Hi, the flight dynamics group at the university wants a small research drone that does two jobs with one airframe. It hovers by spinning its whole body, like a maple seed, and then changes in the air into a flying wing to cover ground. It carries no payload. Whatever lifts and drives it in hover has to do the same in cruise, so no dead weight, and they must be able to steer it in both modes. We'd build five a year.

They fly in a netted hall, and outdoors on calm, dry days. It has to spin inside a 1 m circle, weigh no more than 700 g, and take off from and land on a flat floor on its own foot, with no launcher. Five minutes of hover per charge is enough. It runs on an 11.1 V flight pack and may draw 290 W in steady running. The lab's safety rule is that each wing's attachment holds 150 N of outward pull. Keep the flight board on the usual 30.5 mm square of holes, so that their other boards fit.

Students will handle it and break wings. A wing should change with hand tools without opening the body, and one spare should fit either side. The radio's stop must cut the propellers even if the flight software has hung. The builder is a small model-aircraft workshop. There's no money or time for moulds or special tooling at this number, and they neither stock nor cut carbon fibre or balsa.

# The design

**What the spin asks for**

I plan on 550 rpm in hover and govern it to 640 rpm, just inside the 667 rpm that a 4,000 degrees/s gyro can read. A wing with its motor comes to about 123 g, centred roughly 0.2 m out. At 640 rpm (67 rad/s) it pulls 0.123 × 0.2 × 67² = 110 N, so the brief's 150 N leaves a margin of a third.

Each wing panel is 340 mm long, and the tips sweep 850 mm. That leaves 75 mm all round inside the metre. At 550 rpm, with 76 mm of chord where most of the lift arises, both wings give 1.2 × 57.6² × 0.076 × (0.42³ − 0.08³)/3 = 7.4 N per unit of lift coefficient. A 630 g craft needs about 0.83. That is high for a wing this small, and flight must confirm it. If it stalls, the spin must rise towards 640 rpm, which needs only 0.62 but a shorter steering stroke.

**Turning the wings, not adding rotors**

Separate lift rotors would be dead weight in cruise. Instead, each wing carries a propeller on its leading edge and turns about its spar. In hover the wings face opposite ways, and the two thrusts spin the craft. From 15 degrees of pitch each wing turns through 105 degrees, until both leading edges point at the foot.

One servo linked to both wings could change the mode, but it could not steer in hover. Steering needs one wing to pitch up while the other pitches down, once per turn. So each wing has its own servo. A 12 degree stroke at 550 rpm peaks at 12 × 57.6 = 690 degrees/s.

Flying foot first puts the battery and foot ahead of the spar. I estimate the stability margin at about 5% of the mean chord, or 4 mm, which is thin.

**One spare for both sides**

The left side is the right side turned half a turn about the spin axis, so every wing piece is common. In cruise, opposite faces of the two wings are then on top. A cambered section would lift better in hover, but the two wings would work against each other in cruise. The section is therefore symmetric, 9 mm thick at the root and 5 mm at the tip. It is routed from cedar, with 3 mm plywood let in under the root and motor bolts.

**Keeping the pull off the servo**

A servo in line with the spar would be simple, but its output bearing would carry the 150 N. Instead, a collar screwed to the spar's inner end bears on a 6 × 12 mm thrust bearing. The inner block passes the pull to two standoffs and so to the spine plates, where the two wings' pulls cancel. The M2 collar screw shears on two planes: 150 / (2 × 2.07) = 36 MPa. The middle root bolt sees the same; even soft stainless holds about 120 MPa in shear.

The spar is 7075 tube, 6 mm outside with a 4 mm bore, and slides in two radial bearings 57 mm apart. At the 700 g limit each wing lifts 3.4 N about 240 mm beyond the outer bearing. That gives 3.4 × 240 / 16.6 mm³ = 49 MPa, plus 10 MPa from the pull. A thrust of 4 N bends it sideways with 4 × 194 / 16.6 = 47 MPa. Together that is still far below the yield, near 500 MPa. The three cross holes are kept away from that bearing.

**Servos out on arms**

A spinning body settles only about its axis of greatest inertia. I estimate 13.02 g m² about the spin axis and 12.85 about the next, a surplus of 0.17. The two 43 g servos stand 62 mm out and add 0.086 × 62² / 1,000 = 0.33 to it. Against the frame, about 32 mm out, they would give 0.09, and the surplus would be gone. So each sits on an outrigger with its output 70 mm from the spar.

A 14 mm horn, a turnbuckle and a 14 mm crank form a parallelogram with a 1:1 ratio. The arms stop at least 20 degrees short of their dead points.

The propeller's gyroscopic moment acts about the spar. I estimate 0.27 N m in hover and 0.46 N m at full propeller speed. The servo is rated at 0.5 N m, with a 1.5 N m peak and 1,000 degrees/s unloaded. In hover 1,000 × (1 − 0.27/1.5) = 820 degrees/s remain for the 690 needed.

**Propellers and power**

In hover each propeller meets 0.265 × 57.6 = 15 m/s of air. A 6 × 3 inch propeller at 20,000 rpm has a pitch speed of 25 m/s, so it still pulls. An 1806 outrunner of 2,300 rpm/V drives it directly.

At full power the motors take 2 × 12 A × 11.1 V = 266 W, the servos at rated torque 22 W and the logic 1 W, just under 290 W. An 850 mAh pack feeding about 8 A in hover lasts 0.85 / 8 × 60 = 6.4 minutes.

**A frame that spins and a foot that doesn't**

Two 1.5 mm plates stand 20 mm apart, with the 17.5 mm wide battery between them and across the spin axis. Four 1 mm trusses brace the shoulders. All are 7075, laser-cut.

A fixed foot would scrub round on the floor during spin-up. Here the skid stays still, and the body turns above it on two small ball bearings. The skid is a flat cross, 100 mm each way. Its arms are only 12 mm wide at the hub and 6 mm at the tips, because it meets the air broadside in cruise. A single blade 124 mm long and 18 mm wide would weigh the same 8 g, but with the centre of mass about 100 mm up the craft would tip sideways at about 5 degrees. With the propellers running that could hurt someone. The cross reaches 36 mm even between its arms, which gives about 20 degrees. Leaning along its wings, the craft touches the floor sooner: at hover pitch a propeller strikes it at about 8 degrees, before the wing tip would at about 11. So everyone must stand clear while the propellers run. Compared with the blade, the cross takes less than 0.01 g m² off the inertia surplus, so the spin axis is still the one of greatest inertia.

**Boards and leads**

All the electrics spin together, so there is no slip ring. The flight board sits on grommets in the 30.5 mm pattern. Both throttles pass a gate that needs the arming button and a second chip. That chip reads the receiver itself, and closes the gate on the radio's stop, a lost link or a hung microcontroller.

The power board fuses the pack at 30 A and each servo at 5 A. Motor leads pass under the outer bearing and hang in a loop that allows the full pitch travel. Spare lengths of signal lead are tied to a shoulder bar, since the spin would fling them into the wing. The pack has no protection chip, which could drop the craft in flight. Its controllers cut off at 3 V a cell.

**Making five sets**

At this number nothing repays a mould. Brackets and bearing blocks are printed in PA12 powder, which allows pegs, nut traps and hollow arms in one piece. Bearing seats are reamed afterwards. The collar and foot axle are turned. Motors, servos, bearings, links, standoffs and connectors are bought.

**Assembly and wing changes**

The foot, the tray and both spar units drop onto their pegs in the front plate, and the rear plate closes them in. The flight board is already on the front plate by then. Trusses, servo cradles and the power board screw on from outside, then the links' outer ends, the wings, propellers and battery.

To change a wing, remove the middle root bolt, slacken one set screw, cut one cable tie and unplug three motor leads. The wing leaves with its fitting and motor.

**Against the brief**

- 1 m circle: met, 850 mm.
- 700 g: met on paper. The sum is 2 × 123 + 170 + 96 + 80 + 37 = 629 g, over my own 550 g budget. To be weighed.
- 150 N per wing: to be tested. The spar and the M2 screws at its two ends hold on paper. The nylon pieces, the glue and the cedar need a pull test.
- 11.1 V pack and 290 W steady: the pack is met. The power isn't shown: it comes to 290 W at 11.1 V on an estimated 12 A per motor, which must be measured. A freshly charged pack gives 12.6 V, where 12 A in each motor would be 302 W, so the flight board must cap the throttle at 85% while the pack reads above 11.1 V. That cap isn't in the model yet. With servos and logic it would make 2 × 12 × 0.85 × 12.6 + 25 + 1 = 283 W. Short servo peaks still go above 290 W.
- Five minutes of hover: to be tested. Keeping a fifth of the charge in reserve leaves about 5.1 minutes. More than 8.2 A would need a larger pack and tray.
- Same wings and motors in both modes: met.
- Steering and the change of mode: to be tested. The inertia surplus and cruise margin are both small. Measure them before flight: longer servo arms raise the first, a battery nearer the foot the second, at some cost to the first. I also expect the servo arms to flex enough for the wing to give about 1 degree in hover, and more at full power, so their stiffness must be worked out.
- Take-off and landing on its own foot: to be tested. It needs a level floor until it spins, and a lean of about 8 degrees along the wings puts a propeller on the floor. That hazard stays open: the foot must be taller or the propellers guarded.
- 30.5 mm pattern and one spare for both sides: met. Another board needs its own independent stop, as ours is to sit on this one.
- No moulds, carbon fibre or balsa: met.
- Hall, and calm, dry days outdoors: to be tested. At a lift coefficient of 0.83 cruise takes √(6.2 / (0.6 × 0.058 × 0.83)) = 15 m/s, so I must ask how long the hall is.
- Wing change: two fasteners hold the wing. Reaching the motor plugs by hand is to be tried; if it fails, they must move outboard.
- Independent stop: specified, but its gate and second chip aren't on the modelled board yet. They must be added, and tested before the first flight.

design.py (build123d, millimetres) builds the pieces and their assembly, and ends with product, the parts list, where each made piece names the folder of its shop programs. Its other words: bodies: what moves as one, the first standing still; joins: how the copies of a body hold; joints: a tree, each at 0 in the pose drawn; stops: copies that meet at the end of a range; loops: pins that close a linkage; cables: drawn only; order: each copy with the way it comes from, and how far; show: about six seconds of the product at work; yearly: how many are made in a year; spec: the ratings, loads, sizes and flows of such a product; drives: what moves each axis; balances: it walks, flies, swims or balances. Part 1 of 3:

FILE: design.py
"""A two-mode rotorcraft: it hovers by spinning like a maple seed, and turns both wings to cruise as a flying wing.

Hub sizes are measured from the point where the spar line (X) crosses the spin axis (Z). One side is described, the
right wing with its servo on the rear face; the other is the same pieces turned half a turn about the spin axis.
"""
from math import atan, atan2, cos, degrees, hypot, radians, sin, tan

from build123d import *


# ---- Pose and travel
SPAR_Z = 100
RIGHT, LEFT = 0, 1
PITCH = (26, 10)  # leading edge above the hover plane
HOVER, CRUISE = 15, -90  # it cruises foot first, so that battery and foot hold the centre of mass ahead of the neutral point
PITCH_MIN, PITCH_MAX, OVERTRAVEL = -100, 30, 3  # the controller's limits, and the way on to each hard stop
PROP_ANGLE = (7, 23)

PLATE_T, TRUSS_T = 1.5, 1
GAP = 20  # between the spine plates
INNER_Y, SPINE_Y, TRUSS_Y = GAP / 2, GAP / 2 + PLATE_T, GAP / 2 + PLATE_T + TRUSS_T
M2_HOLE, M25_HOLE, M3_HOLE, TAPPING_HOLE = 2.2, 2.7, 3.2, 2.4
PILOT_22, PILOT_29 = 1.8, 2.3  # for tapping screws of 2.2 and 2.9
M2_TAP_DRILL, M3_TAP_DRILL = 1.6, 2.5
M2_TRAP, M25_TRAP = 4.1, 5.1  # across the flats of a nut's pocket
TOWER_X, TOWER_TOP = 12, 57
BAR_TOP, BAR_BOTTOM, BAR_END = 22, 12, 73
WAIST_FROM, WAIST_X, WAIST_TO, WAIST_TOP = 46, 58, 64, 19
NECK_X, NOTCH_X, NOTCH_TOP = 13.5, 29, 17.5  # room for crank and link
SPINE_X, SPINE_BOTTOM = 26, -85
WINDOW_X, WINDOW_TOP = 12, -62
SLOT_X, SLOT_TOP, SLOT_BOTTOM, SLOT_W, SLOT_BOW = 8.5, -23, -49, 3.5, 2
HATCH, LIGHTENING, LIGHTENING_AT = 14, (7, 24), (20, -35)  # openings to the collars' screws and behind the trusses
TRUSS_X, TRUSS_TOP, TRUSS_RAIL, TRUSS_STRUT = 15, -11.5, 10.5, 8
SHOULDER_X, SHOULDER_Z, SHOULDER_W = 68, 17, 9
CABLE_WAY, CABLE_WAY_RING = (16, 27), 9  # the openings above and below a shoulder's bearing
POST_UPPER, POST_MIDDLE, POST_TRAY, POST_FOOT = (6, 17.5), (20, -16), (20, -57), (20, -80)
STANDOFF_FLATS, STANDOFF_THREAD, STANDOFF_SEAT, BOSS_R = 5, 8, 5.2, 4.5  # M3 hexagon standoffs
SLEEVE_Y = INNER_Y - 0.2  # the sleeves end short, so that the screws clamp metal on metal
PEG_D, PEG_HOLE, PEG_SINK = 2.5, 2.8, 0.2  # pilot pegs place each printed piece on the plates
INNER_PEGS, CRADLE_PEGS = ((10, 9), (11.5, -14)), ((0, 17.5), (0, -10.5))
SHOULDER_PEG_X, TRAY_PEG, FOOT_PEG = 63, (20, -52), (15, -80)
LEAD_IN, EDGE = 0.4, 0.3

SPAR_D, SPAR_BORE, SPAR_FIT = 6, 4, 0.04  # it slides through both radial bearings, and so lines up with them
SPAR_FROM, SPAR_TO = 0.5, 107.5
BEARING_D, BEARING_W, RING_D, FLANGE_D, FLANGE_T = 13, 5, 7.4, 15, 1  # F686ZZ at the shoulder
SMALL_D, SMALL_W, SMALL_RING_D, SMALL_FLANGE_D, SMALL_FLANGE_T = 10, 3, 7, 11.2, 0.6  # MF106ZZ in the inner blocks and the foot
THRUST_D, THRUST_W, THRUST_WASHER, THRUST_SINK = 12, 4.5, 1.4, 2.5  # F6-12M takes the wing's centrifugal pull
BEARING_PRESS = 0.1
COLLAR_D, COLLAR_L = 12, 6
CROSS_HOLE = 2.05  # for the M2 bolts through the spar
COLLAR_SCREW_X, THRUST_X = SPAR_FROM + COLLAR_L / 2, SPAR_FROM + COLLAR_L
INNER_X, INNER_W = THRUST_X + THRUST_W - THRUST_SINK, 6  # inboard face and width of the inner bearing block
RIB_X, RIB_Z, RIB_T = 6, 9, 2  # its two ribs, which flank the thrust bearing

# ---- Pitch linkage: horn, link and crank form a parallelogram
ARM_R, ARM_LEAD, ARM_W = 14, 127, 6  # at either stop the arms are 20 degrees short of their dead points
HORN_HUB, CRANK_HUB, ARM_TIP = 5.5, 7.2, 4.5  # radii
CRANK_SLIT, CRANK_SEAT, CRANK_GAP, SADDLE_R = 0.8, 4.8, 0.3, 7.8
BALL_D, BALL_STAND, BALL_TOP, BALL_NUT_DOWN = 5.5, 3.5, 2, 3  # M2.5 ball links
END_D, END_W, END_SHANK, END_L, END_THREAD, ROD_D, ROD_SHORT = 9, 3.4, 4.2, 15, 9.5, 3, 7.5
SERVO_X, SERVO_Y, SERVO_Z = 6, 70, 4  # the output axis at the case's top face; this far out, the servos make the spin axis the one of greatest inertia
HORN_X = SERVO_X + 3
LINK_X = HORN_X + ARM_W + BALL_STAND
CRANK_X = LINK_X + BALL_STAND
LINK_L = hypot(SERVO_Y, SERVO_Z)
SERVO_L, SERVO_W, SERVO_H, SERVO_END, SERVO_WALL, SERVO_SEAMS = 34, 20, 33, 9, 1.2, (11, 27)
TAB_DOWN, TAB_T, TAB_L, TAB_PITCH = 8, 2, 6.5, 10
TAB_Y = (SERVO_END - SERVO_L - TAB_L / 2, SERVO_END + TAB_L / 2)
SPLINE_D, SPLINE_TEETH, SPLINE_L = 5.9, 25, 3.5  # 25T servo spline
CRADLE_T, CRADLE_X, CRADLE_WALL, CRADLE_KNEE, CRADLE_TOP, FAR_POST = 2, 10, 1.2, 27, 13.5, 5
SHELF_X, SHELF_L, SHELF_R, ROOF_T = 20, 18, 6, 1.6  # shelf and roof brace the servo's posts against the link, which pulls to one side of them
CRADLE_FLOOR, CRADLE_TIE_Y = SERVO_Z - SERVO_W / 2 - 0.3, 24
INSERT_D, INSERT_L = 3, 4

# ---- Battery, foot and skid
PACK_L, PACK_W, PACK_H, PACK_Z = 72, 17.5, 26, -49.5
LINER_T = 0.5  # keeps the soft pack off the plates
TRAY_T, TRAY_LIP, STRAP_W, STRAP_T = 2, 8, 10, 1  # the strap runs round both ends of the pack
T_PLUG_W, T_PLUG_H, T_PLUG_L, T_SOCKET_L, T_PLUG_AT, T_PLUG_TILT = 13, 7.5, 10, 9, (49, 0, -55.5), 20
T_RIM_L, T_RIM_H, T_RIM_WALL, T_RIM_PLAY = 2.5, 2, 1.2, 0.25  # a rim round the socket's rear end places it and takes the push of the plug
FRAME_TIE_Z, FRAME_TIE_W, FRAME_TIE_TAIL, PACK_LEAD_X, PACK_LEAD_D = -67, 3.6, 5, 14.5, 2.2
FOOT_D, FOOT_TOP, FOOT_BOTTOM, FOOT_BAR, FOOT_WALL, FOOT_TUBE = 22, -74, -87.5, 7, 1.2, 13.5
SKID_L, SKID_W, SKID_TIP, SKID_T = 100, 12, 6, 4  # a cross, as long as it is wide, so that the craft can't tip sideways easily
SKID_BOLT_Z, SKID_FLAT, SKID_NUT_Y, SKID_HUB_TOP = -92.5, 10, 6.5, -88.5
AXLE_FROM, AXLE_PLAY, AXLE_THREAD, AXLE_FIT = -97, 0.5, 7, 0.02  # the craft spins on this axle while it stands on its skid
AXLE_SHOULDER, AXLE_TO = FOOT_BOTTOM - SMALL_FLANGE_T, FOOT_TOP + SMALL_FLANGE_T + AXLE_PLAY

# ---- Boards and tower
PCB_T, PCB_R = 1.6, 2
FLIGHT_W, FLIGHT_Y, FLIGHT_Z = 42, 1.5, 44
STACK, STACK_HOLE = 30.5, 4  # standard 30.5 mm square board pattern, with holes for grommets
CORNER_SCREW, CORNER_TIP, CORNER_W, CORNER_T = 9, 18.5, 6.2, 5
DAMPER_D, DAMPER_T, SPACER_D, SPACER_L, WASHER_T = 6, 2, 3, 5, 0.3  # the spacer's length sets the squeeze of each pair of dampers
DAMPER_FITTED = (SPACER_L - PCB_T) / 2
PIN_PITCH, PLUG_L, HEADER_SETBACK, SHROUD_L, SHROUD_T = 2.54, 14, 3, 5, 0.8  # 2.54 mm servo plugs
LEFT_PLUGS, RIGHT_PLUGS, RIGHT_HEADER_Y, BUTTON_X = 4, 2, 2.5, 4.5
TIE_X, TIE_Z, TIE_W, TIE_T, TIE_SLOT = 7.8, 4, 2.5, 1, (4, 2)
# Keyed connectors: length, width, height of the shrouded half, depth of its mouth, grip of the other half, wall, pins, pitch
XT30, XH2, PH3 = (10.2, 5.2, 10, 5, 4, 0.7, 2, 5), (7.5, 5.8, 7, 5, 2.5, 0.8, 2, 2.5), (8, 4.5, 6, 4.5, 2, 0.6, 3, 2)
SH4, SH6 = (6, 2.9, 4.3, 3, 3, 0.4, 4, 1), (8, 2.9, 4.3, 3, 3, 0.4, 6, 1)
COMPASS_SOCKET_Y, SERVICE_SOCKET_X, SH_SETBACK = -9, -6.5, 0.8
COMPASS = (14, 3.5, 13)
POWER_L, POWER_W, POWER_Y, POWER_Z, POWER_HOLE = 44, 26, 18, -35, (18.5, 9.5)  # upright on the rear face
CONTROLLER_SOCKET, SERVO_SOCKET, LOGIC_SOCKET = (17.5, 0), (10.5, 9), (0, 9.5)
PACK_PADS, PACK_PAD_HOLE, XT30_HOLE = ((0, -10), (-8, -10)), 1.9, 1.8
ESC, ESC_X, ESC_Z = (23, 5, 13), 47, -12.5
ESC_TIE_X, ESC_TIE_SLOT = 48, (3.6, 1.4)  # a slot in each truss, which keeps its tie out of the battery's way
ESC_Y, ESC_TOP, ESC_BOTTOM = SPINE_Y - ESC[1] / 2, ESC_Z + ESC[2] / 2, ESC_Z - ESC[2] / 2
RECEIVER, RECEIVER_X, RECEIVER_Z = (21, 4, 12), 40, 19.5
BALANCE_PLUG, BALANCE_PLUG_AT = (7.5, 12, 4), (63, 4.5, -36)

ROOT_X, PANEL, ANHEDRAL = 80, 340, 1.2
ROOT_LEAD, TRAIL, TIP_CHORD, TIP_R = 40, -68, 62, 5
SWEEP = degrees(atan((ROOT_LEAD - TRAIL - TIP_CHORD) / PANEL))
ROOT_T, TIP_T, NOSE, NOSE_CUT, TAIL, TAIL_T = 9, 5, 21, 0.7, 36, 2
UNDER = -ROOT_T / 2  # the flat of the underside
NOTCH_L, NOTCH_W, NOTCH_R = 31, 9, 3
PLY_T, PLY_R, GLUE, RUN_OUT = 3, 3, 0.2, 4  # hard points of the thinnest stock sheet, and the epoxy's bond line
ROOT_PLY = (38, -28, 20)  # outer end, rear edge, front edge
MOTOR_PLY = (24, -24, -0.5)  # width, rear edge, front edge
WING_HOLE = 2.4
STEM_W, STEM_H, STEM_R, STEM_FROM, STEM_TO, SOCKET_L = 13, 15, 4.2, 78, 113, 30
CROSS_FROM, CROSS_REAR, CROSS_FRONT, CROSS_T, CROSS_R = 97, -30, 24, 13.5, 8
SET_SCREW_X, CROSS_BOLT_X, CROSS_BOLT_Y, SUNK_HEAD_D = 87, 104, 14, 4.5
CROSS_Z = -(CROSS_BOLT_X - ROOT_X) * tan(radians(ANHEDRAL))
TAPE_FROM, TAPE_TO, TAPE_Y, TAPE_W, TAPE_T, WRAP_AT, WRAP_W = 42, 152, -12, 19, 0.2, (90, 145), 14
PHASE_D, SIGNAL_D = 1.6, 1.1
BAR_TIE_X, BUNDLE_T, BUNDLE_PITCH = -48, 3 * (SIGNAL_D + 0.1), 1.5  # the leads' spare loops are tied to the left shoulder bar, so that the spin can't fling them into the wing's way

# ---- Propeller drive: size 1806 outrunner, M2 holes in pairs 12 and 16 apart, M5 shaft
MOTOR_AT = 185
MOUNT_D, MOUNT_T, CHEEK_L, CHEEK_Z, MOUNT_BOLT, MOUNT_SINK = 24, 4.5, 11, 5, (8, -7), 2.2
JAW_GAP = 0.05  # the bolts draw the cheeks shut on the nose
CHEEK_SLOT = 3  # parts the lower cheek along the way of the lowest motor screw
MOTOR_HOLES = [(8, 0), (-8, 0), (0, 6), (0, -6)]
MOTOR_D, MOTOR_H, MOTOR_BASE, SHAFT_D, STUD_D, STUD_L = 23, 14.5, 3, 3, 5, 13
PROP_D, PROP_HUB_D, PROP_HUB_H = 152, 12, 6
BLADE = [(3, 9.5, 18, 3.2), (14, 14.5, 22, 2.3), (26, 14.5, 22, 1.8), (41, 12.5, 17, 1.4), (58, 9.5, 12, 1.1), (PROP_D / 2, 6.5, 9, 0.8)]  # radius, chord, angle, thickness

BASE = (Align.CENTER, Align.CENTER, Align.MIN)
HANG = (Align.CENTER, Align.CENTER, Align.MAX)


# ======== Helpers

def outline(corners):
    """A flat shape through corners (x, y, radius)."""
    with BuildSketch() as sketch:
        Polygon(*[corner[:2] for corner in corners], align=None)
        for x, y, radius in corners:
            if radius:
                fillet(sketch.vertices().sort_by_distance((x, y, 0))[0], radius)
    return sketch.sketch


def lever(length, hub, tip):
    """Two circles on the X axis, joined by their tangents."""
    s = (hub - tip) / length
    c = (1 - s * s) ** 0.5
    with BuildSketch() as sketch:
        Circle(hub)
        with Locations((length, 0)):
            Circle(tip)
        Polygon((hub * s, -hub * c), (length + tip * s, -tip * c), (length + tip * s, tip * c), (hub * s, hub * c), align=None)
    return sketch.sketch


def spline_section():
    """The 25 teeth of a servo's output."""
    with BuildSketch() as sketch:
        Polygon(*[polar(SPLINE_D / 2 - 0.25 * (k % 2), 180 * k / SPLINE_TEETH) for k in range(2 * SPLINE_TEETH)], align=None)
    return sketch.sketch


def keyed(length, width):
    """The section of a connector, with both corners of one side cut off so that it mates one way round."""
    with BuildSketch() as sketch:
        Rectangle(length, width)
        chamfer(sketch.vertices().group_by(Axis.Y)[-1], width / 4)
    return sketch.sketch


def peg(length, d=PEG_D):
    """A pilot peg about Z, with a lead-in at both ends."""
    with BuildPart() as pilot:
        Cylinder(d / 2, length)
        chamfer(pilot.edges().filter_by(GeomType.CIRCLE), EDGE)
    return pilot.part


def standoff_pocket():
    """The hexagon way through a sleeve, about Z, with a lead-in at both mouths."""
    with BuildPart() as pocket:
        for z, flare in ((-SLEEVE_Y, LEAD_IN), (LEAD_IN - SLEEVE_Y, 0), (SLEEVE_Y - LEAD_IN, 0), (SLEEVE_Y, LEAD_IN)):
            with BuildSketch(Plane.XY.offset(z)):
                RegularPolygon(STANDOFF_SEAT / 2 + flare, 6, major_radius=False)
        loft(ruled=True)
    return pocket.part


def polar(radius, angle):
    return radius * cos(radians(angle)), radius * sin(radians(angle))


def both_sides(*points):
    return [(side * x, y) for x, y in points for side in (1, -1)]


def rims(part, radius):
    """The circular edges of one radius."""
    return part.edges().filter_by(GeomType.CIRCLE).filter_by(lambda e: abs(e.radius - radius) < 1e-4)


def lead_y(x):
    """The leading edge at x along the wing."""
    return ROOT_LEAD - x * tan(radians(SWEEP))


def thickness(x):
    return ROOT_T + (TIP_T - ROOT_T) * x / PANEL


def chord_z(x):
    return UNDER + thickness(x) / 2


def edge_place(x):
    """On the leading edge at x: X along the edge, Y forward and square to it."""
    return Pos(x, lead_y(x), chord_z(x)) * Rot(0, 0, -SWEEP)


MOTOR_SEAT = edge_place(MOTOR_AT)
WING_SEAT = Pos(ROOT_X, 0, 0) * Rot(0, ANHEDRAL, 0)
MOUNT_BOLTS = both_sides(MOUNT_BOLT)
WING_BOLTS = [(CROSS_BOLT_X - ROOT_X, y) for y in (CROSS_BOLT_Y, -CROSS_BOLT_Y)]
WING_MOUNT_BOLTS = [tuple((MOTOR_SEAT * Pos(*p)).position)[:2] for p in MOUNT_BOLTS]
SPAR_HOLES = ((COLLAR_SCREW_X, 90), (CRANK_X + ARM_W / 2, ARM_LEAD), (CROSS_BOLT_X, 0))  # place, and angle from the wing's normal
STANDOFF_POSTS = both_sides(POST_UPPER, POST_MIDDLE, POST_TRAY)
POWER_HOLES = both_sides(POWER_HOLE, (POWER_HOLE[0], -POWER_HOLE[1]))
POWER_SCREWS, POWER_PEGS = POWER_HOLES[::3], POWER_HOLES[1:3]
POWER_SEAT = Plane((0, POWER_Y, POWER_Z), x_dir=(-1, 0, 0), z_dir=(0, 1, 0)).location
T_PLUG_SEAT = Pos(T_PLUG_AT) * Rot(0, -T_PLUG_TILT, 0)


# ======== Frame

def make_spine_plate():
    """Spine, shoulder bars and tower in one plate."""
    half = [(WINDOW_X, WINDOW_TOP, 3), (WINDOW_X, SPINE_BOTTOM, 2), (SPINE_X, SPINE_BOTTOM, 4), (SPINE_X, TRUSS_TOP, 2),
            (NECK_X, TRUSS_TOP + 5, 3), (NECK_X, NOTCH_TOP, 2), (NOTCH_X, NOTCH_TOP, 2), (NOTCH_X + 5, BAR_BOTTOM, 4),
            (BAR_END, BAR_BOTTOM, 4.5), (BAR_END, BAR_TOP, 4.5), (WAIST_TO, BAR_TOP, 5), (WAIST_X, WAIST_TOP, 6), (WAIST_FROM, BAR_TOP, 12),
            (TOWER_X, BAR_TOP, 2), (TOWER_X, TOWER_TOP, 3)]
    with BuildPart() as plate:
        with BuildSketch():
            add(outline(half + [(-x, y, r) for x, y, r in reversed(half)]))
            for side in (1, -1):
                with BuildLine() as bow:
                    ThreePointArc((side * SLOT_X, SLOT_TOP), (side * (SLOT_X + SLOT_BOW), (SLOT_TOP + SLOT_BOTTOM) / 2), (side * SLOT_X, SLOT_BOTTOM))
                SlotArc(bow.edges()[0], SLOT_W, mode=Mode.SUBTRACT)
            with Locations((0, FLIGHT_Z)), GridLocations(2 * TIE_X, 2 * TIE_Z, 2, 2):
                SlotOverall(*TIE_SLOT, rotation=90, mode=Mode.SUBTRACT)
            RectangleRounded(HATCH, HATCH, 3, mode=Mode.SUBTRACT)
            with Locations(*both_sides(LIGHTENING_AT)):
                RectangleRounded(*LIGHTENING, 3, mode=Mode.SUBTRACT)
        extrude(amount=PLATE_T)
        with Locations(*STANDOFF_POSTS, *both_sides(POST_FOOT)):
            Hole(M3_HOLE / 2)
        with Locations(*both_sides((SHOULDER_X, SHOULDER_Z), (CORNER_SCREW, FLIGHT_Z + CORNER_SCREW), (CORNER_SCREW, FLIGHT_Z - CORNER_SCREW))):
            Hole(TAPPING_HOLE / 2)
        with Locations(*both_sides(*INNER_PEGS, (SHOULDER_PEG_X, SHOULDER_Z), TRAY_PEG, FOOT_PEG), *CRADLE_PEGS):
            Hole(PEG_HOLE / 2)
    return plate.part


def make_side_truss():
    """The triangle that braces a shoulder against the lower spine; its strut lies at 45 degrees."""
    reach = SPINE_X - WINDOW_TOP
    rail = TRUSS_TOP - TRUSS_RAIL
    inside = reach - round(TRUSS_STRUT * 2 ** 0.5)
    with BuildPart() as truss:
        with BuildSketch():
            add(outline([(TRUSS_X, TRUSS_TOP, 2), (TRUSS_X, WINDOW_TOP, 2), (SPINE_X, WINDOW_TOP, 3), (SHOULDER_X, SHOULDER_X - reach - 3, 6),
                         (BAR_END + 1, -SHOULDER_Z - 1, 3), (BAR_END + 1, TRUSS_TOP, 3)]))
            add(outline([(SPINE_X, rail, 2), (SPINE_X, SPINE_X - inside, 2), (inside + rail, rail, 2)]), mode=Mode.SUBTRACT)
            with Locations((ESC_TIE_X, ESC_BOTTOM - TIE_T / 2)):
                RectangleRounded(*ESC_TIE_SLOT, 0.5, mode=Mode.SUBTRACT)
        extrude(amount=TRUSS_T)
        with Locations(POST_MIDDLE, POST_TRAY):
            Hole(M3_HOLE / 2)
        with Locations((SHOULDER_X, -SHOULDER_Z)):
            Hole(TAPPING_HOLE / 2)
        with Locations((SHOULDER_PEG_X, -SHOULDER_Z), TRAY_PEG):
            Hole(PEG_HOLE / 2)
    return truss.part


def make_shoulder_block():
    """Holds the outer bearing between the shoulder bars and the trusses; the motor's leads pass under the bearing."""
    seat, lug = (BEARING_D - BEARING_PRESS) / 2, SHOULDER_X - SHOULDER_PEG_X
    with BuildPart() as block:
        with BuildSketch(Plane.XZ):
            SlotCenterToCenter(2 * SHOULDER_Z, SHOULDER_W, rotation=90)
            with Locations((-lug / 2, 0)), GridLocations(0, 2 * SHOULDER_Z, 1, 2):
                SlotCenterToCenter(lug, PEG_D + 2)
        extrude(amount=INNER_Y, both=True)
        with BuildSketch(Plane.XZ):
            with Locations((0, -SHOULDER_Z)):
                add(lever(lug, SHOULDER_W / 2 - 0.5, PEG_D / 2 + 0.8), rotation=180)
        extrude(amount=SPINE_Y, both=True)
        for z, face in ((SHOULDER_Z, SPINE_Y), (-SHOULDER_Z, TRUSS_Y)):
            with Locations(Plane.XZ), Locations((-lug, z)):
                add(peg(2 * (face - PEG_SINK)))
        with BuildSketch(Plane.YZ) as ways:
            RectangleRounded(*CABLE_WAY, 1)
            Circle(CABLE_WAY_RING, mode=Mode.SUBTRACT)
            fillet([v for v in ways.vertices() if abs(v.Y) < CABLE_WAY_RING], 0.8)
        extrude(amount=SHOULDER_W, both=True, mode=Mode.SUBTRACT)
        with Locations(Plane.YZ):
            Hole(seat)
        chamfer(rims(block, seat), LEAD_IN)
        with Locations(Plane.XZ), Locations((0, SHOULDER_Z), (0, -SHOULDER_Z)):
            Hole(PILOT_22 / 2)
    return block.part


def make_inner_block():
    """Holds the thrust bearing and the inner radial bearing, and passes the wing's pull to two standoffs.

    Its saddle lies under the crank: the two edges are the pitch stops, and the step takes a knock on the wing tip
    """
    seat, outer, saddle = (SMALL_D - BEARING_PRESS) / 2, INNER_X + INNER_W, CRANK_X + ARM_W
    bottom = POST_MIDDLE[1] - BOSS_R + 1
    with BuildPart() as block:
        with BuildSketch(Plane.XZ):
            add(outline([(RIB_X, POST_UPPER[1], 0), (RIB_X, RIB_Z + 3, 0), (INNER_X, RIB_Z, 0), (INNER_X, bottom, 5), (POST_MIDDLE[0], bottom, 0),
                         (saddle, -SADDLE_R - 2, 0), (saddle, 0, 0), (outer, 0, 0), (outer, RIB_Z + 2, 4), (POST_UPPER[0] + 3, POST_UPPER[1] + 3, 0)]))
            with Locations(POST_UPPER, POST_MIDDLE):
                Circle(BOSS_R)
        extrude(amount=SLEEVE_Y, both=True)
        with BuildSketch(Plane.XZ.offset(SLEEVE_Y), Plane.XZ.offset(RIB_T - SLEEVE_Y)):
            add(outline([(RIB_X, RIB_Z + 3, 0), (RIB_X, -RIB_Z, 5), (INNER_X, POST_MIDDLE[1] + 2, 0), (INNER_X, RIB_Z + 3, 0)]))
        extrude(amount=-RIB_T)
        with Locations(Plane.YZ.offset(outer)):
            Cylinder(SMALL_FLANGE_D / 2 + 0.4, saddle - outer, align=BASE, mode=Mode.SUBTRACT)
        with BuildSketch(Plane.YZ.offset(CRANK_X - CRANK_GAP)):
            Circle(SADDLE_R)
            for pitch in (PITCH_MIN - OVERTRAVEL, PITCH_MAX + OVERTRAVEL):
                add(lever(ARM_R, ARM_TIP, ARM_TIP), rotation=pitch + ARM_LEAD)
        extrude(amount=2 * ARM_W, mode=Mode.SUBTRACT)
        with Locations(Plane((INNER_X, 0, 0), z_dir=(-1, 0, 0))):
            CounterBoreHole(seat, THRUST_D / 2 + 0.1, THRUST_SINK, INNER_W)
        chamfer([rims(block, seat).sort_by(Axis.X)[-1], rims(block, THRUST_D / 2 + 0.1).sort_by(Axis.X)[0]], EDGE)
        with Locations(Plane.XZ):
            with Locations(*INNER_PEGS):
                add(peg(2 * (SPINE_Y - PEG_SINK)))
            with Locations(POST_UPPER, POST_MIDDLE):
                add(standoff_pocket(), mode=Mode.SUBTRACT)
    return block.part


def make_battery_tray():
    """A shelf on two standoffs. The strap runs under it and draws the pack against the lip; a cheek carries the T socket"""
    cheek = [(T_PLUG_SEAT * Pos(x, 0, side * T_PLUG_H / 2)).position for x, side in ((-T_SOCKET_L, -1), (-0.5, -1), (-0.5, 1), (1 - T_SOCKET_L, 1))]
    with BuildPart() as tray:
        with Locations((-TRAY_T / 2, 0, PACK_Z)):
            Box(PACK_L + TRAY_T, PACK_W, TRAY_T, align=HANG)
        with Locations((-(PACK_L + TRAY_T) / 2, 0, PACK_Z)):
            Box(TRAY_T, PACK_W, TRAY_LIP, align=BASE)
        with BuildSketch(Plane.XZ):
            with Locations(*both_sides(POST_TRAY)):
                Circle(BOSS_R)
                Rectangle(2 * BOSS_R - 2, PACK_Z - POST_TRAY[1], align=(Align.CENTER, Align.MIN))
        extrude(amount=SLEEVE_Y, both=True)
        with BuildSketch(Plane.XZ.offset(-T_PLUG_W / 2)):
            add(outline([(POST_TRAY[0] + BOSS_R - 1, PACK_Z - 1, 0), (POST_TRAY[0] + BOSS_R - 1, POST_TRAY[1] - 2, 0), *[(p.X, p.Z, 0) for p in cheek], (PACK_L / 2 - 2, PACK_Z - 1, 0)]))
        extrude(amount=-TRAY_T)
        with Locations(T_PLUG_SEAT * Pos(T_RIM_L - T_SOCKET_L, T_PLUG_W / 2 - T_RIM_H, 0)):
            long, high, corner = T_RIM_L + T_RIM_PLAY, T_PLUG_H + 2 * T_RIM_PLAY, (Align.MAX, Align.MIN, Align.CENTER)
            Box(long + T_RIM_WALL, T_RIM_H + TRAY_T, high + 2 * T_RIM_WALL, align=corner)
            Box(long, T_RIM_H, high, align=corner, mode=Mode.SUBTRACT)
        with Locations(Plane.XZ):
            with Locations(*both_sides(TRAY_PEG)):
                add(peg(2 * (TRUSS_Y - PEG_SINK)))
            with Locations(*both_sides(POST_TRAY)):
                add(standoff_pocket(), mode=Mode.SUBTRACT)
        with Locations((0, 0, PACK_Z - TRAY_T)):
            Box(PACK_L, STRAP_W + 1, STRAP_T + 0.4, align=HANG, mode=Mode.SUBTRACT)
    return tray.part


def make_board_carrier():
    """Stands the power board off the rear trusses, under their lower screws; two pegs sit in the ends of the spine's slots"""
    rear = Plane.XZ.offset(-TRUSS_Y)
    with BuildPart() as carrier:
        with BuildSketch(rear):
            with Locations(*both_sides(POST_TRAY)):
                add(lever(POWER_Z + POWER_HOLE[1] - POST_TRAY[1], 4, 4), rotation=90)
            with Locations((0, SLOT_BOTTOM)):
                Rectangle(2 * POST_TRAY[0], 5)
        extrude(amount=-CRADLE_T)
        with Locations(rear):
            with Locations(*both_sides((SLOT_X, SLOT_BOTTOM))):
                add(peg(2 * CRADLE_T, SLOT_W - 0.3))
            with Locations(*both_sides(POST_TRAY)):
                Hole(M3_HOLE / 2)
        with Locations(POWER_SEAT):
            with Locations(*POWER_HOLES):
                Cylinder(2.6, POWER_Y - TRUSS_Y, align=HANG)
            with Locations(*POWER_PEGS):
                add(peg(2 * PCB_T, M2_HOLE - 0.2))
            with Locations(*POWER_SCREWS):
                Hole(PILOT_22 / 2)
    return carrier.part


def make_foot():
    """The round body under the spine: a ribbed can with the two bearings of the swivel, on a hollow crossbar between the legs."""
    seat, height = (SMALL_D - BEARING_PRESS) / 2, FOOT_TOP - FOOT_BOTTOM
    with BuildPart() as foot:
        with BuildSketch(Plane.XZ):
            with Locations((0, POST_FOOT[1])):
                SlotCenterToCenter(2 * POST_FOOT[0], FOOT_BAR)
        extrude(amount=INNER_Y, both=True)
        with Locations(Plane.XZ), Locations(*both_sides(FOOT_PEG)):
            add(peg(2 * (SPINE_Y - PEG_SINK)))
        with BuildSketch(Plane.XY.offset(FOOT_BOTTOM)):
            RectangleRounded(2 * POST_FOOT[0] - FOOT_BAR, GAP - 2 * CRADLE_T, 1)
        extrude(amount=height, mode=Mode.SUBTRACT)
        with Locations((0, 0, FOOT_BOTTOM)):
            Cylinder(FOOT_D / 2, height, align=BASE)
        fillet(foot.edges().group_by(Axis.Z)[-1], 1.2)
        with BuildSketch(Plane.XY.offset(FOOT_BOTTOM)):
            Circle(FOOT_D / 2 - FOOT_WALL)
            Circle(FOOT_TUBE / 2, mode=Mode.SUBTRACT)
            for angle in (45, 135):
                Rectangle(FOOT_D, FOOT_WALL, rotation=angle, mode=Mode.SUBTRACT)
        extrude(amount=height - FOOT_WALL, mode=Mode.SUBTRACT)
        with Locations((0, 0, FOOT_TOP)):
            Hole(seat)
        chamfer(rims(foot, seat), EDGE)
        with Locations(Plane.XZ), Locations(*both_sides(POST_FOOT)):
            Hole(PILOT_29 / 2)
    return foot.part


def make_foot_axle():
    """Stands in the skid and carries the foot's bearings on its shoulder; a screw and washer keep it in them"""
    with BuildPart() as axle:
        with Locations((0, 0, AXLE_FROM)):
            Cylinder((SMALL_RING_D - AXLE_FIT) / 2, AXLE_SHOULDER - AXLE_FROM, align=BASE)
            Cylinder((SPAR_D - AXLE_FIT) / 2, AXLE_TO - AXLE_FROM, align=BASE)
        chamfer([axle.edges().sort_by(Axis.Z)[k] for k in (0, -1)], EDGE)
        with Locations((0, 0, AXLE_TO)):
            Hole(3 / 2, AXLE_THREAD)
            Hole(M3_TAP_DRILL / 2, AXLE_THREAD + 2)
        with Locations(Plane.XZ), Locations((0, SKID_BOLT_Z)):
            Hole(M25_HOLE / 2)
    return axle.part


def make_skid():
    """A flat cross that stays still on the ground while the craft spins up; its hub is the lower half of the round foot."""
    half = [(SKID_TIP / 2, -SKID_L / 2, 2.5), (SKID_W / 2, -SKID_W / 2, 3), (SKID_L / 2, -SKID_TIP / 2, 2.5),
            (SKID_L / 2, SKID_TIP / 2, 2.5), (SKID_W / 2, SKID_W / 2, 3), (SKID_TIP / 2, SKID_L / 2, 2.5)]
    top, bolt = SPAR_Z + SKID_HUB_TOP, SPAR_Z + SKID_BOLT_Z
    with BuildPart() as skid:
        extrude(outline(half + [(-x, y, r) for x, y, r in reversed(half)]), SKID_T)
        fillet(skid.edges().group_by(Axis.Z)[-1], 1.5)
        with BuildSketch(Plane.XY.offset(top)):
            Circle(FOOT_D / 2)
            Rectangle(2 * FOOT_D, 2 * SKID_FLAT, mode=Mode.INTERSECT)
        extrude(amount=SKID_T / 2 - top)
        with BuildSketch(Plane.XY.offset(top)):
            Circle(FOOT_D / 2 - FOOT_WALL)
            Circle(SMALL_RING_D / 2 + 2, mode=Mode.SUBTRACT)
            Rectangle(SMALL_RING_D + 2, FOOT_D, mode=Mode.SUBTRACT)
        extrude(amount=SKID_T - top, mode=Mode.SUBTRACT)
        with Locations((0, 0, top)):
            CounterSinkHole(SMALL_RING_D / 2, SMALL_RING_D / 2 + LEAD_IN, top, 90)
        with Locations(Plane.XZ), Locations((0, bolt)):
            Hole(M25_HOLE / 2)
        with BuildSketch(Plane.XZ.offset(-SKID_NUT_Y)):
            with Locations((0, bolt)):
                RegularPolygon(M25_TRAP / 2, 6, major_radius=False)
        extrude(amount=SKID_NUT_Y - SKID_FLAT, mode=Mode.SUBTRACT)
    return skid.part


def make_tower_corner():
    """A red arm on the tower's face, with a post for one corner of the flight board. X runs along the board's diagonal."""
    screw, post, tip = (2 ** 0.5 * size for size in (CORNER_SCREW, STACK / 2, CORNER_TIP))
    height = FLIGHT_Y - DAMPER_FITTED + SPINE_Y
    with BuildPart() as corner:
        with BuildSketch():
            with Locations(((screw + tip) / 2, 0)):
                SlotCenterToCenter(tip - screw, CORNER_W)
        extrude(amount=-CORNER_T)
        fillet(corner.edges().group_by(Axis.Z)[0], 2)
        with BuildSketch():
            with Locations(((post + tip) / 2, 0)):
                SlotCenterToCenter(tip - post, CORNER_W)
        extrude(amount=height)
        with Locations((screw, 0)):
            Hole(PILOT_22 / 2)
        with Locations((post, 0, height)):
            Hole(INSERT_D / 2, INSERT_L + 2)
    return corner.part


# ======== Pitch drive

def make_spar():
    """Drilled for the collar, the crank and the wing's bolt, all clear of the length that the wing bends hardest."""
    with BuildPart() as spar:
        with BuildSketch(Plane.YZ.offset(SPAR_FROM)):
            Circle((SPAR_D - SPAR_FIT) / 2)
            Circle(SPAR_BORE / 2, mode=Mode.SUBTRACT)
        extrude(amount=SPAR_TO - SPAR_FROM)
        chamfer(rims(spar, (SPAR_D - SPAR_FIT) / 2), EDGE)
        with Locations(*[Location((x, 0, 0), (angle, 0, 0)) for x, angle in SPAR_HOLES]):
            Hole(CROSS_HOLE / 2)
    return spar.part


def make_thrust_collar():
    """Screwed through the spar; it bears on the thrust bearing, and keeps the centrifugal pull off the servo"""
    with BuildPart() as collar:
        Cylinder(COLLAR_D / 2, COLLAR_L, align=BASE)
        Hole(SPAR_D / 2)
        chamfer(collar.edges().filter_by(GeomType.CIRCLE), EDGE)
        with Locations(Plane((COLLAR_D / 2, 0, COLLAR_L / 2), z_dir=(1, 0, 0))):
            CounterSinkHole(CROSS_HOLE / 2, SUNK_HEAD_D / 2, COLLAR_D / 2, 90)
            Hole(2 / 2, COLLAR_D)
    return collar.part


def make_crank():
    """One bolt passes through the spar and draws the slit hub shut on it; both nuts lie in traps"""
    with BuildPart() as crank:
        with BuildSketch():
            Circle(CRANK_HUB)
            add(lever(ARM_R, ARM_TIP, ARM_TIP))
        extrude(amount=ARM_W)
        Hole(SPAR_D / 2)
        chamfer(rims(crank, SPAR_D / 2), EDGE)
        with BuildSketch():
            SlotOverall(2 * CRANK_HUB + 2, CRANK_SLIT)
            with Locations((0, -CRANK_SEAT)):
                Rectangle(M2_TRAP, CRANK_HUB, align=(Align.CENTER, Align.MAX))
        extrude(amount=ARM_W, mode=Mode.SUBTRACT)
        with Locations(Plane((0, CRANK_HUB, ARM_W / 2), z_dir=(0, 1, 0))):
            CounterBoreHole(CROSS_HOLE / 2, 2.1, CRANK_HUB - CRANK_SEAT)
        with Locations((ARM_R, 0)):
            Hole(M25_HOLE / 2)
        with BuildSketch(Plane.XY.offset(BALL_NUT_DOWN)):
            with Locations((ARM_R, 0)):
                RegularPolygon(M25_TRAP / 2, 6, major_radius=False)
        extrude(amount=ARM_W, mode=Mode.SUBTRACT)
    return crank.part


def make_servo_cradle():
    """An outrigger: two flanges on the frame, a hollow arm with a roof over its neck, a wide shelf on a keel, and a post for each of the servo's tabs."""
    face, under = SERVO_X - TAB_DOWN, CRADLE_FLOOR - CRADLE_T
    near, far = SERVO_Y + SERVO_END - SERVO_L - 0.3, SERVO_Y + SERVO_END + 0.3
    arm = [(-CRADLE_X, TRUSS_Y, 0), (CRADLE_X, TRUSS_Y, 0), (CRADLE_X, CRADLE_KNEE, 0), (face, near - TAB_L, 0), (face, near, 0), (-CRADLE_X, near, 0)]
    shelf = [(-CRADLE_X, CRADLE_KNEE, 0), (CRADLE_X, CRADLE_KNEE, 0), (CRADLE_X, SERVO_Y, SHELF_R), (face, far + TAB_L, 0), (face - FAR_POST, far + TAB_L, 0),
             (-SHELF_X, near + SHELF_L, SHELF_R), (-SHELF_X, near, SHELF_R)]
    inside = CRADLE_X - CRADLE_WALL
    with BuildPart() as cradle:
        with BuildSketch(Plane.XZ.offset(-TRUSS_Y)):
            with Locations((0, POST_MIDDLE[1])):
                SlotCenterToCenter(2 * POST_MIDDLE[0], 8)
        extrude(amount=-CRADLE_T)
        with BuildSketch(Plane.XZ.offset(-SPINE_Y)):
            with Locations((0, POST_UPPER[1])):
                SlotCenterToCenter(2 * POST_UPPER[0], 8)
            with Locations((0, POST_MIDDLE[1])):
                Rectangle(2 * CRADLE_X, POST_UPPER[1] - POST_MIDDLE[1], align=(Align.CENTER, Align.MIN))
        extrude(amount=-TRUSS_T - CRADLE_T)
        with BuildSketch(Plane.XY.offset(under)):
            add(outline(arm))
        extrude(amount=CRADLE_TOP - under)
        with BuildSketch(Plane.XY.offset(under + CRADLE_WALL)):
            add(outline([(-inside, SPINE_Y, 0), (inside, SPINE_Y, 0), (inside, CRADLE_KNEE - CRADLE_WALL / 2, 2),
                         (face - CRADLE_WALL / 2, near - TAB_L - CRADLE_WALL, 0), (-inside, near - TAB_L - CRADLE_WALL, 0)]))
        extrude(amount=CRADLE_TOP - under - 2 * CRADLE_WALL, mode=Mode.SUBTRACT)
        with BuildSketch(Plane.XY.offset(under)):
            add(outline(shelf))
        extrude(amount=CRADLE_T)
        with Locations((0, near, SERVO_Z + SERVO_W / 2)):
            Box(2 * CRADLE_X, near - CRADLE_KNEE, ROOF_T, align=(Align.CENTER, Align.MAX, Align.MAX))
        with BuildSketch(Plane.YZ.offset(face)):
            add(outline([(far, under, 0), (far + TAB_L, under, 0), (far + TAB_L, CRADLE_TOP - 1, 2), (far, CRADLE_TOP - 1, 0)]))
        extrude(amount=-FAR_POST)
        with BuildSketch(Plane.YZ.offset(face - FAR_POST / 2)):
            Polygon((TRUSS_Y, POST_MIDDLE[1] - 3), (far, under), (TRUSS_Y, under), align=None)
            with Locations((CRADLE_TIE_Y, under)):
                Rectangle(*ESC_TIE_SLOT, align=(Align.CENTER, Align.MAX), mode=Mode.SUBTRACT)
        extrude(amount=CRADLE_T / 2, both=True)
        with Locations(Plane.YZ.offset(face)), Locations(*[(SERVO_Y + y, SERVO_Z) for y in TAB_Y]), GridLocations(0, TAB_PITCH, 1, 2):
            Hole(PILOT_22 / 2, CRADLE_X)
        with Locations(Plane.XZ.offset(-SPINE_Y)):
            with Locations(*CRADLE_PEGS):
                add(peg(2 * (PLATE_T - PEG_SINK)))
            with Locations(*both_sides(POST_UPPER, POST_MIDDLE)):
                Hole(M3_HOLE / 2)
    return cradle.part


# ======== Wing

def wing_plan():
    return outline([(0, TRAIL, 2), (PANEL, TRAIL, TIP_R), (PANEL, lead_y(PANEL), TIP_R), (0, ROOT_LEAD, 2)])


def root_notch(gap=0):
    """Where the fitting's socket enters the root; it runs out past the edge."""
    x, y, r = NOTCH_L - gap, NOTCH_W / 2 - gap, NOTCH_R - gap
    return outline([(-RUN_OUT, -y, 0), (x, -y, r), (x, y, r), (-RUN_OUT, y, 0)])


def root_ply_plan(gap=0, start=0):
    x, rear, front = ROOT_PLY[0] + gap, ROOT_PLY[1] - gap, ROOT_PLY[2] + gap
    return outline([(start, rear, 0), (x, rear, PLY_R + gap), (x, front, PLY_R + gap), (start, front, 0)])


def motor_ply_plan(gap=0, front=MOTOR_PLY[2]):
    x, rear = MOTOR_PLY[0] / 2 + gap, MOTOR_PLY[1] - gap
    return outline([(-x, rear, PLY_R + gap), (x, rear, PLY_R + gap), (x, front, 0), (-x, front, 0)])


def wing_section(x):
    """Symmetric, since either face is on top in cruise: an elliptic nose, a flat middle and an arc to the tail."""
    t, shoulder = thickness(x) / 2, lead_y(x) + NOSE_CUT - NOSE
    with BuildSketch(Plane.YZ.offset(x).shift_origin((x, 0, chord_z(x)))) as section:
        with BuildLine():
            EllipticalCenterArc((shoulder, 0), NOSE, t, start_angle=-90, arc_size=180)
            for side in (1, -1):
                Line((shoulder, side * t), (TRAIL + TAIL, side * t))
                TangentArc((TRAIL + TAIL, side * t), (TRAIL, side * TAIL_T / 2), tangent=(-1, 0))
            Line((TRAIL, TAIL_T / 2), (TRAIL, -TAIL_T / 2))
        make_face()
    return section.sketch


def nose_body(x, width, gap):
    """A length of the nose about x, grown by gap, as edge_place(x) sees it."""
    square = cos(radians(SWEEP))
    with BuildPart() as nose:
        for along in (-width / 2, width / 2):
            with BuildSketch(Plane.YZ.offset(along)):
                with Locations(((NOSE_CUT - NOSE) * square, chord_z(x + along) - chord_z(x))):
                    Ellipse(NOSE * square + gap, thickness(x + along) / 2 + gap)
        loft(ruled=True)
    return nose.part


def make_wing():
    with BuildPart() as wing:
        loft([wing_section(-1), wing_section(PANEL + 1)], ruled=True)
        extrude(wing_plan(), ROOT_T, both=True, mode=Mode.INTERSECT)
        extrude(root_notch(), ROOT_T, both=True, mode=Mode.SUBTRACT)
        with BuildSketch(Plane.XY.offset(UNDER + PLY_T)):
            add(root_ply_plan(GLUE, start=-RUN_OUT))
            add(Pos(0, 0, -chord_z(MOTOR_AT)) * MOTOR_SEAT * motor_ply_plan(GLUE, front=RUN_OUT))
        extrude(amount=-2 * PLY_T, mode=Mode.SUBTRACT)
        with Locations(*WING_BOLTS, *WING_MOUNT_BOLTS):
            Hole(WING_HOLE / 2)
    return wing.part


def make_root_hard_point():
    """Plywood let into the underside, round the root bolts"""
    with BuildPart() as ply:
        extrude(root_ply_plan(), PLY_T)
        extrude(root_notch(), PLY_T, mode=Mode.SUBTRACT)
        with Locations(*WING_BOLTS):
            Hole(WING_HOLE / 2)
    return ply.part


def make_motor_hard_point():
    """Plywood let into the underside, round the mount's bolts"""
    with BuildPart() as ply:
        extrude(motor_ply_plan(), PLY_T)
        with Locations(*MOUNT_BOLTS):
            Hole(WING_HOLE / 2)
    return ply.part


def make_root_fitting():
    """The red T. Its crossbar is a fork, bonded and bolted over the wing's root; its stem is the spar's socket.

    The middle bolt passes through the spar and holds the wing on; a set screw near the socket's mouth takes up the play.
    """
    with BuildPart() as slot:
        Box(2 * NOTCH_L, 2 * ROOT_LEAD, ROOT_T + 2 * GLUE, align=(Align.MIN, Align.CENTER, Align.CENTER))
        extrude(root_notch(GLUE), ROOT_T, both=True, mode=Mode.SUBTRACT)
    with BuildPart() as stem:
        with BuildSketch(Plane.YZ.offset(STEM_FROM)):
            RectangleRounded(STEM_W, STEM_H, STEM_R)
        extrude(amount=STEM_TO - STEM_FROM - 0.5)
        fillet(stem.edges().group_by(Axis.X)[-1], 3)
        fillet(stem.edges().group_by(Axis.X)[0], 1)
    with BuildPart() as fitting:
        with BuildSketch(Plane.XY.offset(CROSS_Z)):
            add(outline([(CROSS_FROM, CROSS_REAR, 2), (STEM_TO, CROSS_REAR, CROSS_R), (STEM_TO, CROSS_FRONT, CROSS_R), (CROSS_FROM, CROSS_FRONT, 2)]))
        extrude(amount=CROSS_T / 2, both=True)
        fillet(fitting.edges().group_by(Axis.Z)[0] + fitting.edges().group_by(Axis.Z)[-1], 1.2)
        add(stem.part)
        add(WING_SEAT * slot.part, mode=Mode.SUBTRACT)
        with Locations(Plane((STEM_FROM, 0, 0), z_dir=(-1, 0, 0))):
            CounterSinkHole(SPAR_D / 2, SPAR_D / 2 + LEAD_IN, SOCKET_L, 90)
            with Locations((0, 0, -SOCKET_L)):
                Cone(0, SPAR_D / 2 - 0.1, 0.3 * SPAR_D, align=HANG, mode=Mode.SUBTRACT)
        with Locations((SET_SCREW_X, 0, STEM_H / 2)):
            Hole(INSERT_D / 2, STEM_H / 2)
        with Locations((CROSS_BOLT_X, 0, STEM_H / 2)):
            CounterSinkHole(CROSS_HOLE / 2, SUNK_HEAD_D / 2, STEM_H + 1, 90)
        with Locations(*[(CROSS_BOLT_X, y, CROSS_Z + CROSS_T / 2) for y in (CROSS_BOLT_Y, -CROSS_BOLT_Y)]):
            CounterSinkHole(M2_HOLE / 2, SUNK_HEAD_D / 2, CROSS_T + 1, 90)
    return fitting.part


def make_motor_mount():
    """A round plate for the motor, with two cheeks that grip the leading edge. Two bolts free it, and with it the motor's screws."""
    front = Plane.XZ.offset(-MOUNT_T)
    with BuildPart() as mount:
        with BuildSketch():
            add(outline([(-MOUNT_D / 2, -CHEEK_L, 3), (MOUNT_D / 2, -CHEEK_L, 3), (MOUNT_D / 2, MOUNT_T, 0), (-MOUNT_D / 2, MOUNT_T, 0)]))
        extrude(amount=CHEEK_Z, both=True)
        add(nose_body(MOTOR_AT, MOUNT_D + 2, JAW_GAP), mode=Mode.SUBTRACT)
        Box(MOUNT_D + 2, CHEEK_L + 1, thickness(MOTOR_AT) / 2, align=(Align.CENTER, Align.MAX, Align.MAX), mode=Mode.SUBTRACT)
        Box(MOUNT_D, MOUNT_T, 2 * CHEEK_Z, align=(Align.CENTER, Align.MIN, Align.CENTER))
        with BuildSketch(front):
            Circle(MOTOR_D / 2)
        extrude(amount=MOUNT_T)
        with Locations(Plane.XZ):
            Hole(2.75, MOUNT_T)
            with Locations(*MOTOR_HOLES):
                Hole(M2_HOLE / 2, MOUNT_T)
        with Locations(Plane.XZ.offset(-MOUNT_SINK)), Locations(*MOTOR_HOLES):
            Cylinder(2.1, MOUNT_SINK + CHEEK_L, align=BASE, mode=Mode.SUBTRACT)
        Box(CHEEK_SLOT, CHEEK_L, CHEEK_Z, align=(Align.CENTER, Align.MAX, Align.MAX), mode=Mode.SUBTRACT)
        with Locations(*MOUNT_BOLTS):
            Hole(M2_HOLE / 2)
    return mount.part


# ======== Boards

def make_flight_board():
    with BuildPart() as board:
        with BuildSketch():
            RectangleRounded(FLIGHT_W, FLIGHT_W, PCB_R)
        extrude(amount=PCB_T)
        with GridLocations(STACK, STACK, 2, 2):
            Hole(STACK_HOLE / 2)
    return board.part


def make_power_board():
    with BuildPart() as board:
        with BuildSketch():
            RectangleRounded(POWER_L, POWER_W, PCB_R)
        extrude(amount=PCB_T)
        with Locations(*POWER_HOLES):
            Hole(M2_HOLE / 2)
        with Locations(*PACK_PADS):
            Hole(PACK_PAD_HOLE / 2)
        with Locations(*both_sides(CONTROLLER_SOCKET)), GridLocations(0, XT30[-1], 1, 2):
            Hole(XT30_HOLE / 2)
    return board.part


# ======== Bought units

def make_servo_case():
    """Translucent case in three shells; the output axis is X, with the top face at 0."""
    middle = SERVO_END - SERVO_L / 2
    with BuildPart() as case:
        with Locations((-SERVO_H / 2, middle, 0)):
            Box(SERVO_H, SERVO_L, SERVO_W)
        fillet(case.edges(), 1.5)
        with BuildSketch(*[Plane.YZ.offset(-depth) for depth in SERVO_SEAMS]):
            with Locations((middle, 0)):
                Rectangle(SERVO_L + 1, SERVO_W + 1)
                RectangleRounded(SERVO_L - 0.6, SERVO_W - 0.6, 1.2, mode=Mode.SUBTRACT)
        extrude(amount=0.4, mode=Mode.SUBTRACT)
        with BuildSketch(Plane.YZ.offset(-TAB_DOWN)):
            with Locations((middle, 0)):
                RectangleRounded(SERVO_L + 2 * TAB_L, SERVO_W - 4, 1.5)
            with Locations(*[(y, 0) for y in TAB_Y]), GridLocations(0, TAB_PITCH, 1, 2):
                Circle(1.2, mode=Mode.SUBTRACT)
        extrude(amount=TAB_T)
        with Locations(Plane.YZ):
            Cylinder(6, HORN_X - SERVO_X - 0.5, align=BASE)
        with Locations((-SERVO_H / 2, middle, 0)):
            Box(SERVO_H - 2 * SERVO_WALL, SERVO_L - 2 * SERVO_WALL, SERVO_W - 2 * SERVO_WALL, mode=Mode.SUBTRACT)
        with Locations(Plane.YZ):
            Hole(3.05, 4)
    return case.part

def make_servo_works():
    """Gear deck, spur stages, brushless motor, magnetic encoder and control board."""
    middle, deck, wall = SERVO_END - SERVO_L / 2, -10, 2 * SERVO_WALL
    with BuildPart() as works:
        with Locations(Plane.YZ.offset(deck)):
            with Locations((middle, 0)):
                Box(SERVO_L - wall, SERVO_W - wall, 1, align=HANG)
            Cylinder(5.5, 8, align=HANG)
            with Locations((-16, 0)):
                Cylinder(7.5, 19, align=HANG)
                Cylinder(1.5, 2.5, align=BASE)
            with Locations((-9, 0)):
                Cylinder(2, -deck - SERVO_WALL, align=BASE)
            with Locations((-9, 0, 0.8), (-9, 0, 3.6)):
                Cylinder(5.5, 1.2, align=BASE)
            Cylinder(1.5, 2.2, align=BASE)
            with Locations((0, 0, 2.2)):
                Cylinder(6, 1.2, align=BASE)
        with Locations(Plane.YZ.offset(deck - 19)):
            with Locations((middle, 0)):
                Box(SERVO_L - wall - 2, SERVO_W - wall - 2, 1, align=HANG)
            Box(7, 7, 2, align=BASE)
    return works.part


def make_servo_output():
    """Output gear and splined shaft, tapped M3; Z is the output axis."""
    top = HORN_X - SERVO_X + SPLINE_L
    with BuildPart() as output:
        with Locations((0, 0, -SERVO_WALL - 0.2)):
            Cylinder(6.9, 3, align=HANG)
            Cylinder(3, HORN_X - SERVO_X + SERVO_WALL + 0.2, align=BASE)
        with BuildSketch(Plane.XY.offset(top)):
            add(spline_section())
        extrude(amount=-SPLINE_L)
        with Locations((0, 0, top)):
            Hole(3 / 2, 6)
    return output.part


def make_servo_horn():
    with BuildPart() as horn:
        extrude(lever(ARM_R, HORN_HUB, ARM_TIP), ARM_W)
        fillet(horn.edges().group_by(Axis.Z)[0] + horn.edges().group_by(Axis.Z)[-1], 1.2)
        extrude(spline_section(), SPLINE_L, mode=Mode.SUBTRACT)
        with Locations((0, 0, ARM_W)):
            CounterBoreHole(M3_HOLE / 2, 3, 1)
        with Locations((ARM_R, 0)):
            Hole(M25_HOLE / 2)
        with BuildSketch():
            with Locations((ARM_R, 0)):
                RegularPolygon(M25_TRAP / 2, 6, major_radius=False)
        extrude(amount=ARM_W - BALL_NUT_DOWN, mode=Mode.SUBTRACT)
    return horn.part


def make_pitch_link():
    """A turnbuckle with a hexagon for the spanner; X runs from the crank's ball to the horn's."""
    with BuildPart() as rod:
        with Locations(Plane.YZ.offset(LINK_L / 2)):
            Cylinder(2.5 / 2, LINK_L - 2 * ROD_SHORT)
            Cylinder(ROD_D / 2, LINK_L - 2 * END_L - 4)
        with BuildSketch(Plane.YZ.offset(LINK_L / 2)):
            RegularPolygon(3.5 / 2, 6, major_radius=False)
        extrude(amount=2.5, both=True)
    return rod.part


def make_link_end():
    """The socket of a ball link, about the ball's centre, with its shank along X; the turnbuckle forms its own, self-locking thread in it."""
    with BuildPart() as end:
        Cylinder(END_D / 2, END_W)
        fillet(end.edges().filter_by(GeomType.CIRCLE), 0.6)
        with Locations(Plane.YZ.offset(END_L)):
            Cylinder(END_SHANK / 2, END_L - END_D / 2 + 0.7, align=HANG)
            Hole(2.1 / 2, END_THREAD)
        Sphere(BALL_D / 2 + 0.02, mode=Mode.SUBTRACT)
    return end.part


def make_link_ball():
    """A steel ball on a flanged neck; the flange stands on its arm at Z = 0."""
    with BuildPart() as ball:
        with Locations((0, 0, BALL_STAND)):
            Sphere(BALL_D / 2)
        Cylinder(BALL_D / 2 + 0.5, 0.7, align=BASE)
        Cylinder(1.9, BALL_STAND, align=BASE)
        split(bisect_by=Plane.XY.offset(BALL_STAND + BALL_TOP), keep=Keep.BOTTOM)
        Hole(2.6 / 2)
    return ball.part


def make_standoff():
    """Hexagon standoff, tapped M3 from both ends."""
    with BuildPart() as standoff:
        with BuildSketch():
            RegularPolygon(STANDOFF_FLATS / 2, 6, major_radius=False)
        extrude(amount=GAP)
        Hole(M3_TAP_DRILL / 2)
        for z, align in ((0, BASE), (GAP, HANG)):
            with Locations((0, 0, z)):
                Cylinder(3 / 2, STANDOFF_THREAD, align=align, mode=Mode.SUBTRACT)
    return standoff.part


def make_bearing_outer(d, width, ring_d, flange_d, flange_t):
    """The outer ring, with balls and shields as part of it"""
    with BuildPart() as ring:
        Cylinder(d / 2, width, align=BASE)
        Cylinder(flange_d / 2, flange_t, align=BASE)
        Hole(ring_d / 2 + 0.2)
    return ring.part


def make_thrust_race():
    """The housing washer of the thrust bearing, with balls and cage as part of it"""
    with BuildPart() as race:
        Cylinder(THRUST_D / 2, THRUST_WASHER, align=HANG)
        Cylinder(THRUST_D / 2 - 0.5, THRUST_W - THRUST_WASHER, align=HANG)
        Hole(SPAR_D / 2 + 0.1)
    return race.part


def make_tube(outside, bore, length):
    with BuildPart() as tube:
        Cylinder(outside / 2, length, align=BASE)
        Hole(bore / 2)
    return tube.part


def make_motor_stator():
    """Base, bearing tube and twelve wound teeth."""
    with BuildPart() as stator:
        Cylinder(MOTOR_D / 2, MOTOR_BASE, align=BASE)
        chamfer(stator.edges().sort_by(Axis.Z)[0], 0.8)
        with PolarLocations(7.5, 4, 45):
            Hole(2.2)
        Cylinder(4, MOTOR_H - 2, align=BASE)
        with Locations((0, 0, 8)):
            with PolarLocations(6, 12):
                Box(5, 1.8, 7)
            with PolarLocations(8.5, 12):
                Box(0.8, 3.4, 5)
        Hole(SHAFT_D / 2 + 0.02)
        with Locations(*[(x, y, MOTOR_BASE) for x, y in MOTOR_HOLES]):
            Hole(2 / 2, MOTOR_BASE + 0.01)
    return stator.part


def make_motor_bell():
    """Vented bell with fourteen magnets, shaft, clip and propeller stud."""
    with BuildPart() as bell:
        with Locations((0, 0, MOTOR_H)):
            Cylinder(MOTOR_D / 2, MOTOR_H - MOTOR_BASE - 0.5, align=HANG)
        chamfer(bell.edges().sort_by(Axis.Z)[-1], 1.2)
        Cylinder(MOTOR_D / 2 - 0.9, MOTOR_H - 1.8, align=BASE, mode=Mode.SUBTRACT)
        with PolarLocations(7.5, 6):
            Hole(1.8)
        with Locations((0, 0, 8)), PolarLocations(10.1, 14):
            Box(1.4, 3.4, 6)
        Cylinder(SHAFT_D / 2, MOTOR_H, align=BASE)
        Cylinder(SHAFT_D / 2, 1, align=HANG)
        with Locations((0, 0, -0.1)):
            Cylinder(2.4, 0.5, align=HANG)
        with Locations((0, 0, MOTOR_H)):
            Cylinder(STUD_D / 2, STUD_L, align=BASE)
    return bell.part


def make_propeller():
    """6 x 3 inch, two twisted blades with square tips."""
    with BuildPart() as blade:
        for radius, chord, angle, thickness in BLADE:
            with BuildSketch(Plane.YZ.offset(radius).shift_origin((radius, 0, PROP_HUB_H / 2)).rotated((angle, 0, 0))):
                with BuildLine():
                    for camber in (0.7, -0.3):
                        Spline((-chord / 2, 0), (0.15 * chord, camber * thickness), (chord / 2, 0))
                make_face()
        loft()
    with BuildPart() as propeller:
        Cylinder(PROP_HUB_D / 2, PROP_HUB_H, align=BASE)
        with PolarLocations(0, 2):
            add(blade.part)
        Hole(STUD_D / 2 + 0.05)
    return propeller.part


def make_block(size, radius):
    """A sleeved unit: pack, controller, receiver or compass."""
    with BuildPart() as block:
        Box(*size)
        fillet(block.edges(), radius)
    return block.part


def make_liner():
    """It stands a little past both edges of its plate."""
    with BuildPart() as liner:
        Box(2 * SPINE_X + 2, LINER_T, PACK_H + 1, align=(Align.CENTER, Align.MAX, Align.MIN))
    return liner.part


def make_band(length, depth, width, thickness, head=None):
    """A strap or cable tie drawn tight round a length x depth section, with its head on the +Y side."""
    with BuildPart() as band:
        with BuildSketch():
            RectangleRounded(length + 2 * thickness, depth + 2 * thickness, thickness)
            Rectangle(length, depth, mode=Mode.SUBTRACT)
        extrude(amount=width / 2, both=True)
        if head:
            with Locations((0, depth / 2, 0)):
                Box(*head, align=(Align.CENTER, Align.MIN, Align.CENTER))
    return band.part


def make_frame_tie():
    """A wide cable tie round both legs of the spine, which grips the battery leads on the rear one."""
    hump = SPINE_Y + PACK_LEAD_D + 0.1
    inside = outline([(-SPINE_X, -SPINE_Y, 0), (SPINE_X, -SPINE_Y, 0), (SPINE_X, SPINE_Y, 0), (PACK_LEAD_X + PACK_LEAD_D, hump, 0),
                      (PACK_LEAD_X - PACK_LEAD_D, hump, 0), (-SPINE_X, SPINE_Y, 0)])
    with BuildPart() as tie:
        with BuildSketch():
            add(inside)
            offset(amount=TIE_T)
            with Locations((-SPINE_X, -SPINE_Y)):
                Rectangle(4, 5, align=(Align.MAX, Align.MIN))
                with Locations((-4, 1)):
                    Rectangle(FRAME_TIE_TAIL, TIE_T, align=(Align.MAX, Align.MIN))
            add(inside, mode=Mode.SUBTRACT)
        extrude(amount=FRAME_TIE_W / 2, both=True)
    return tie.part


def make_damper():
    """Top-hat grommet at its free height; two are squeezed on each corner of the board."""
    with BuildPart() as damper:
        Cylinder(DAMPER_D / 2, DAMPER_T, align=BASE)
        Cylinder(STACK_HOLE / 2, SPACER_L / 2 - 0.05, align=BASE)
        Hole(SPACER_D / 2)
    return damper.part
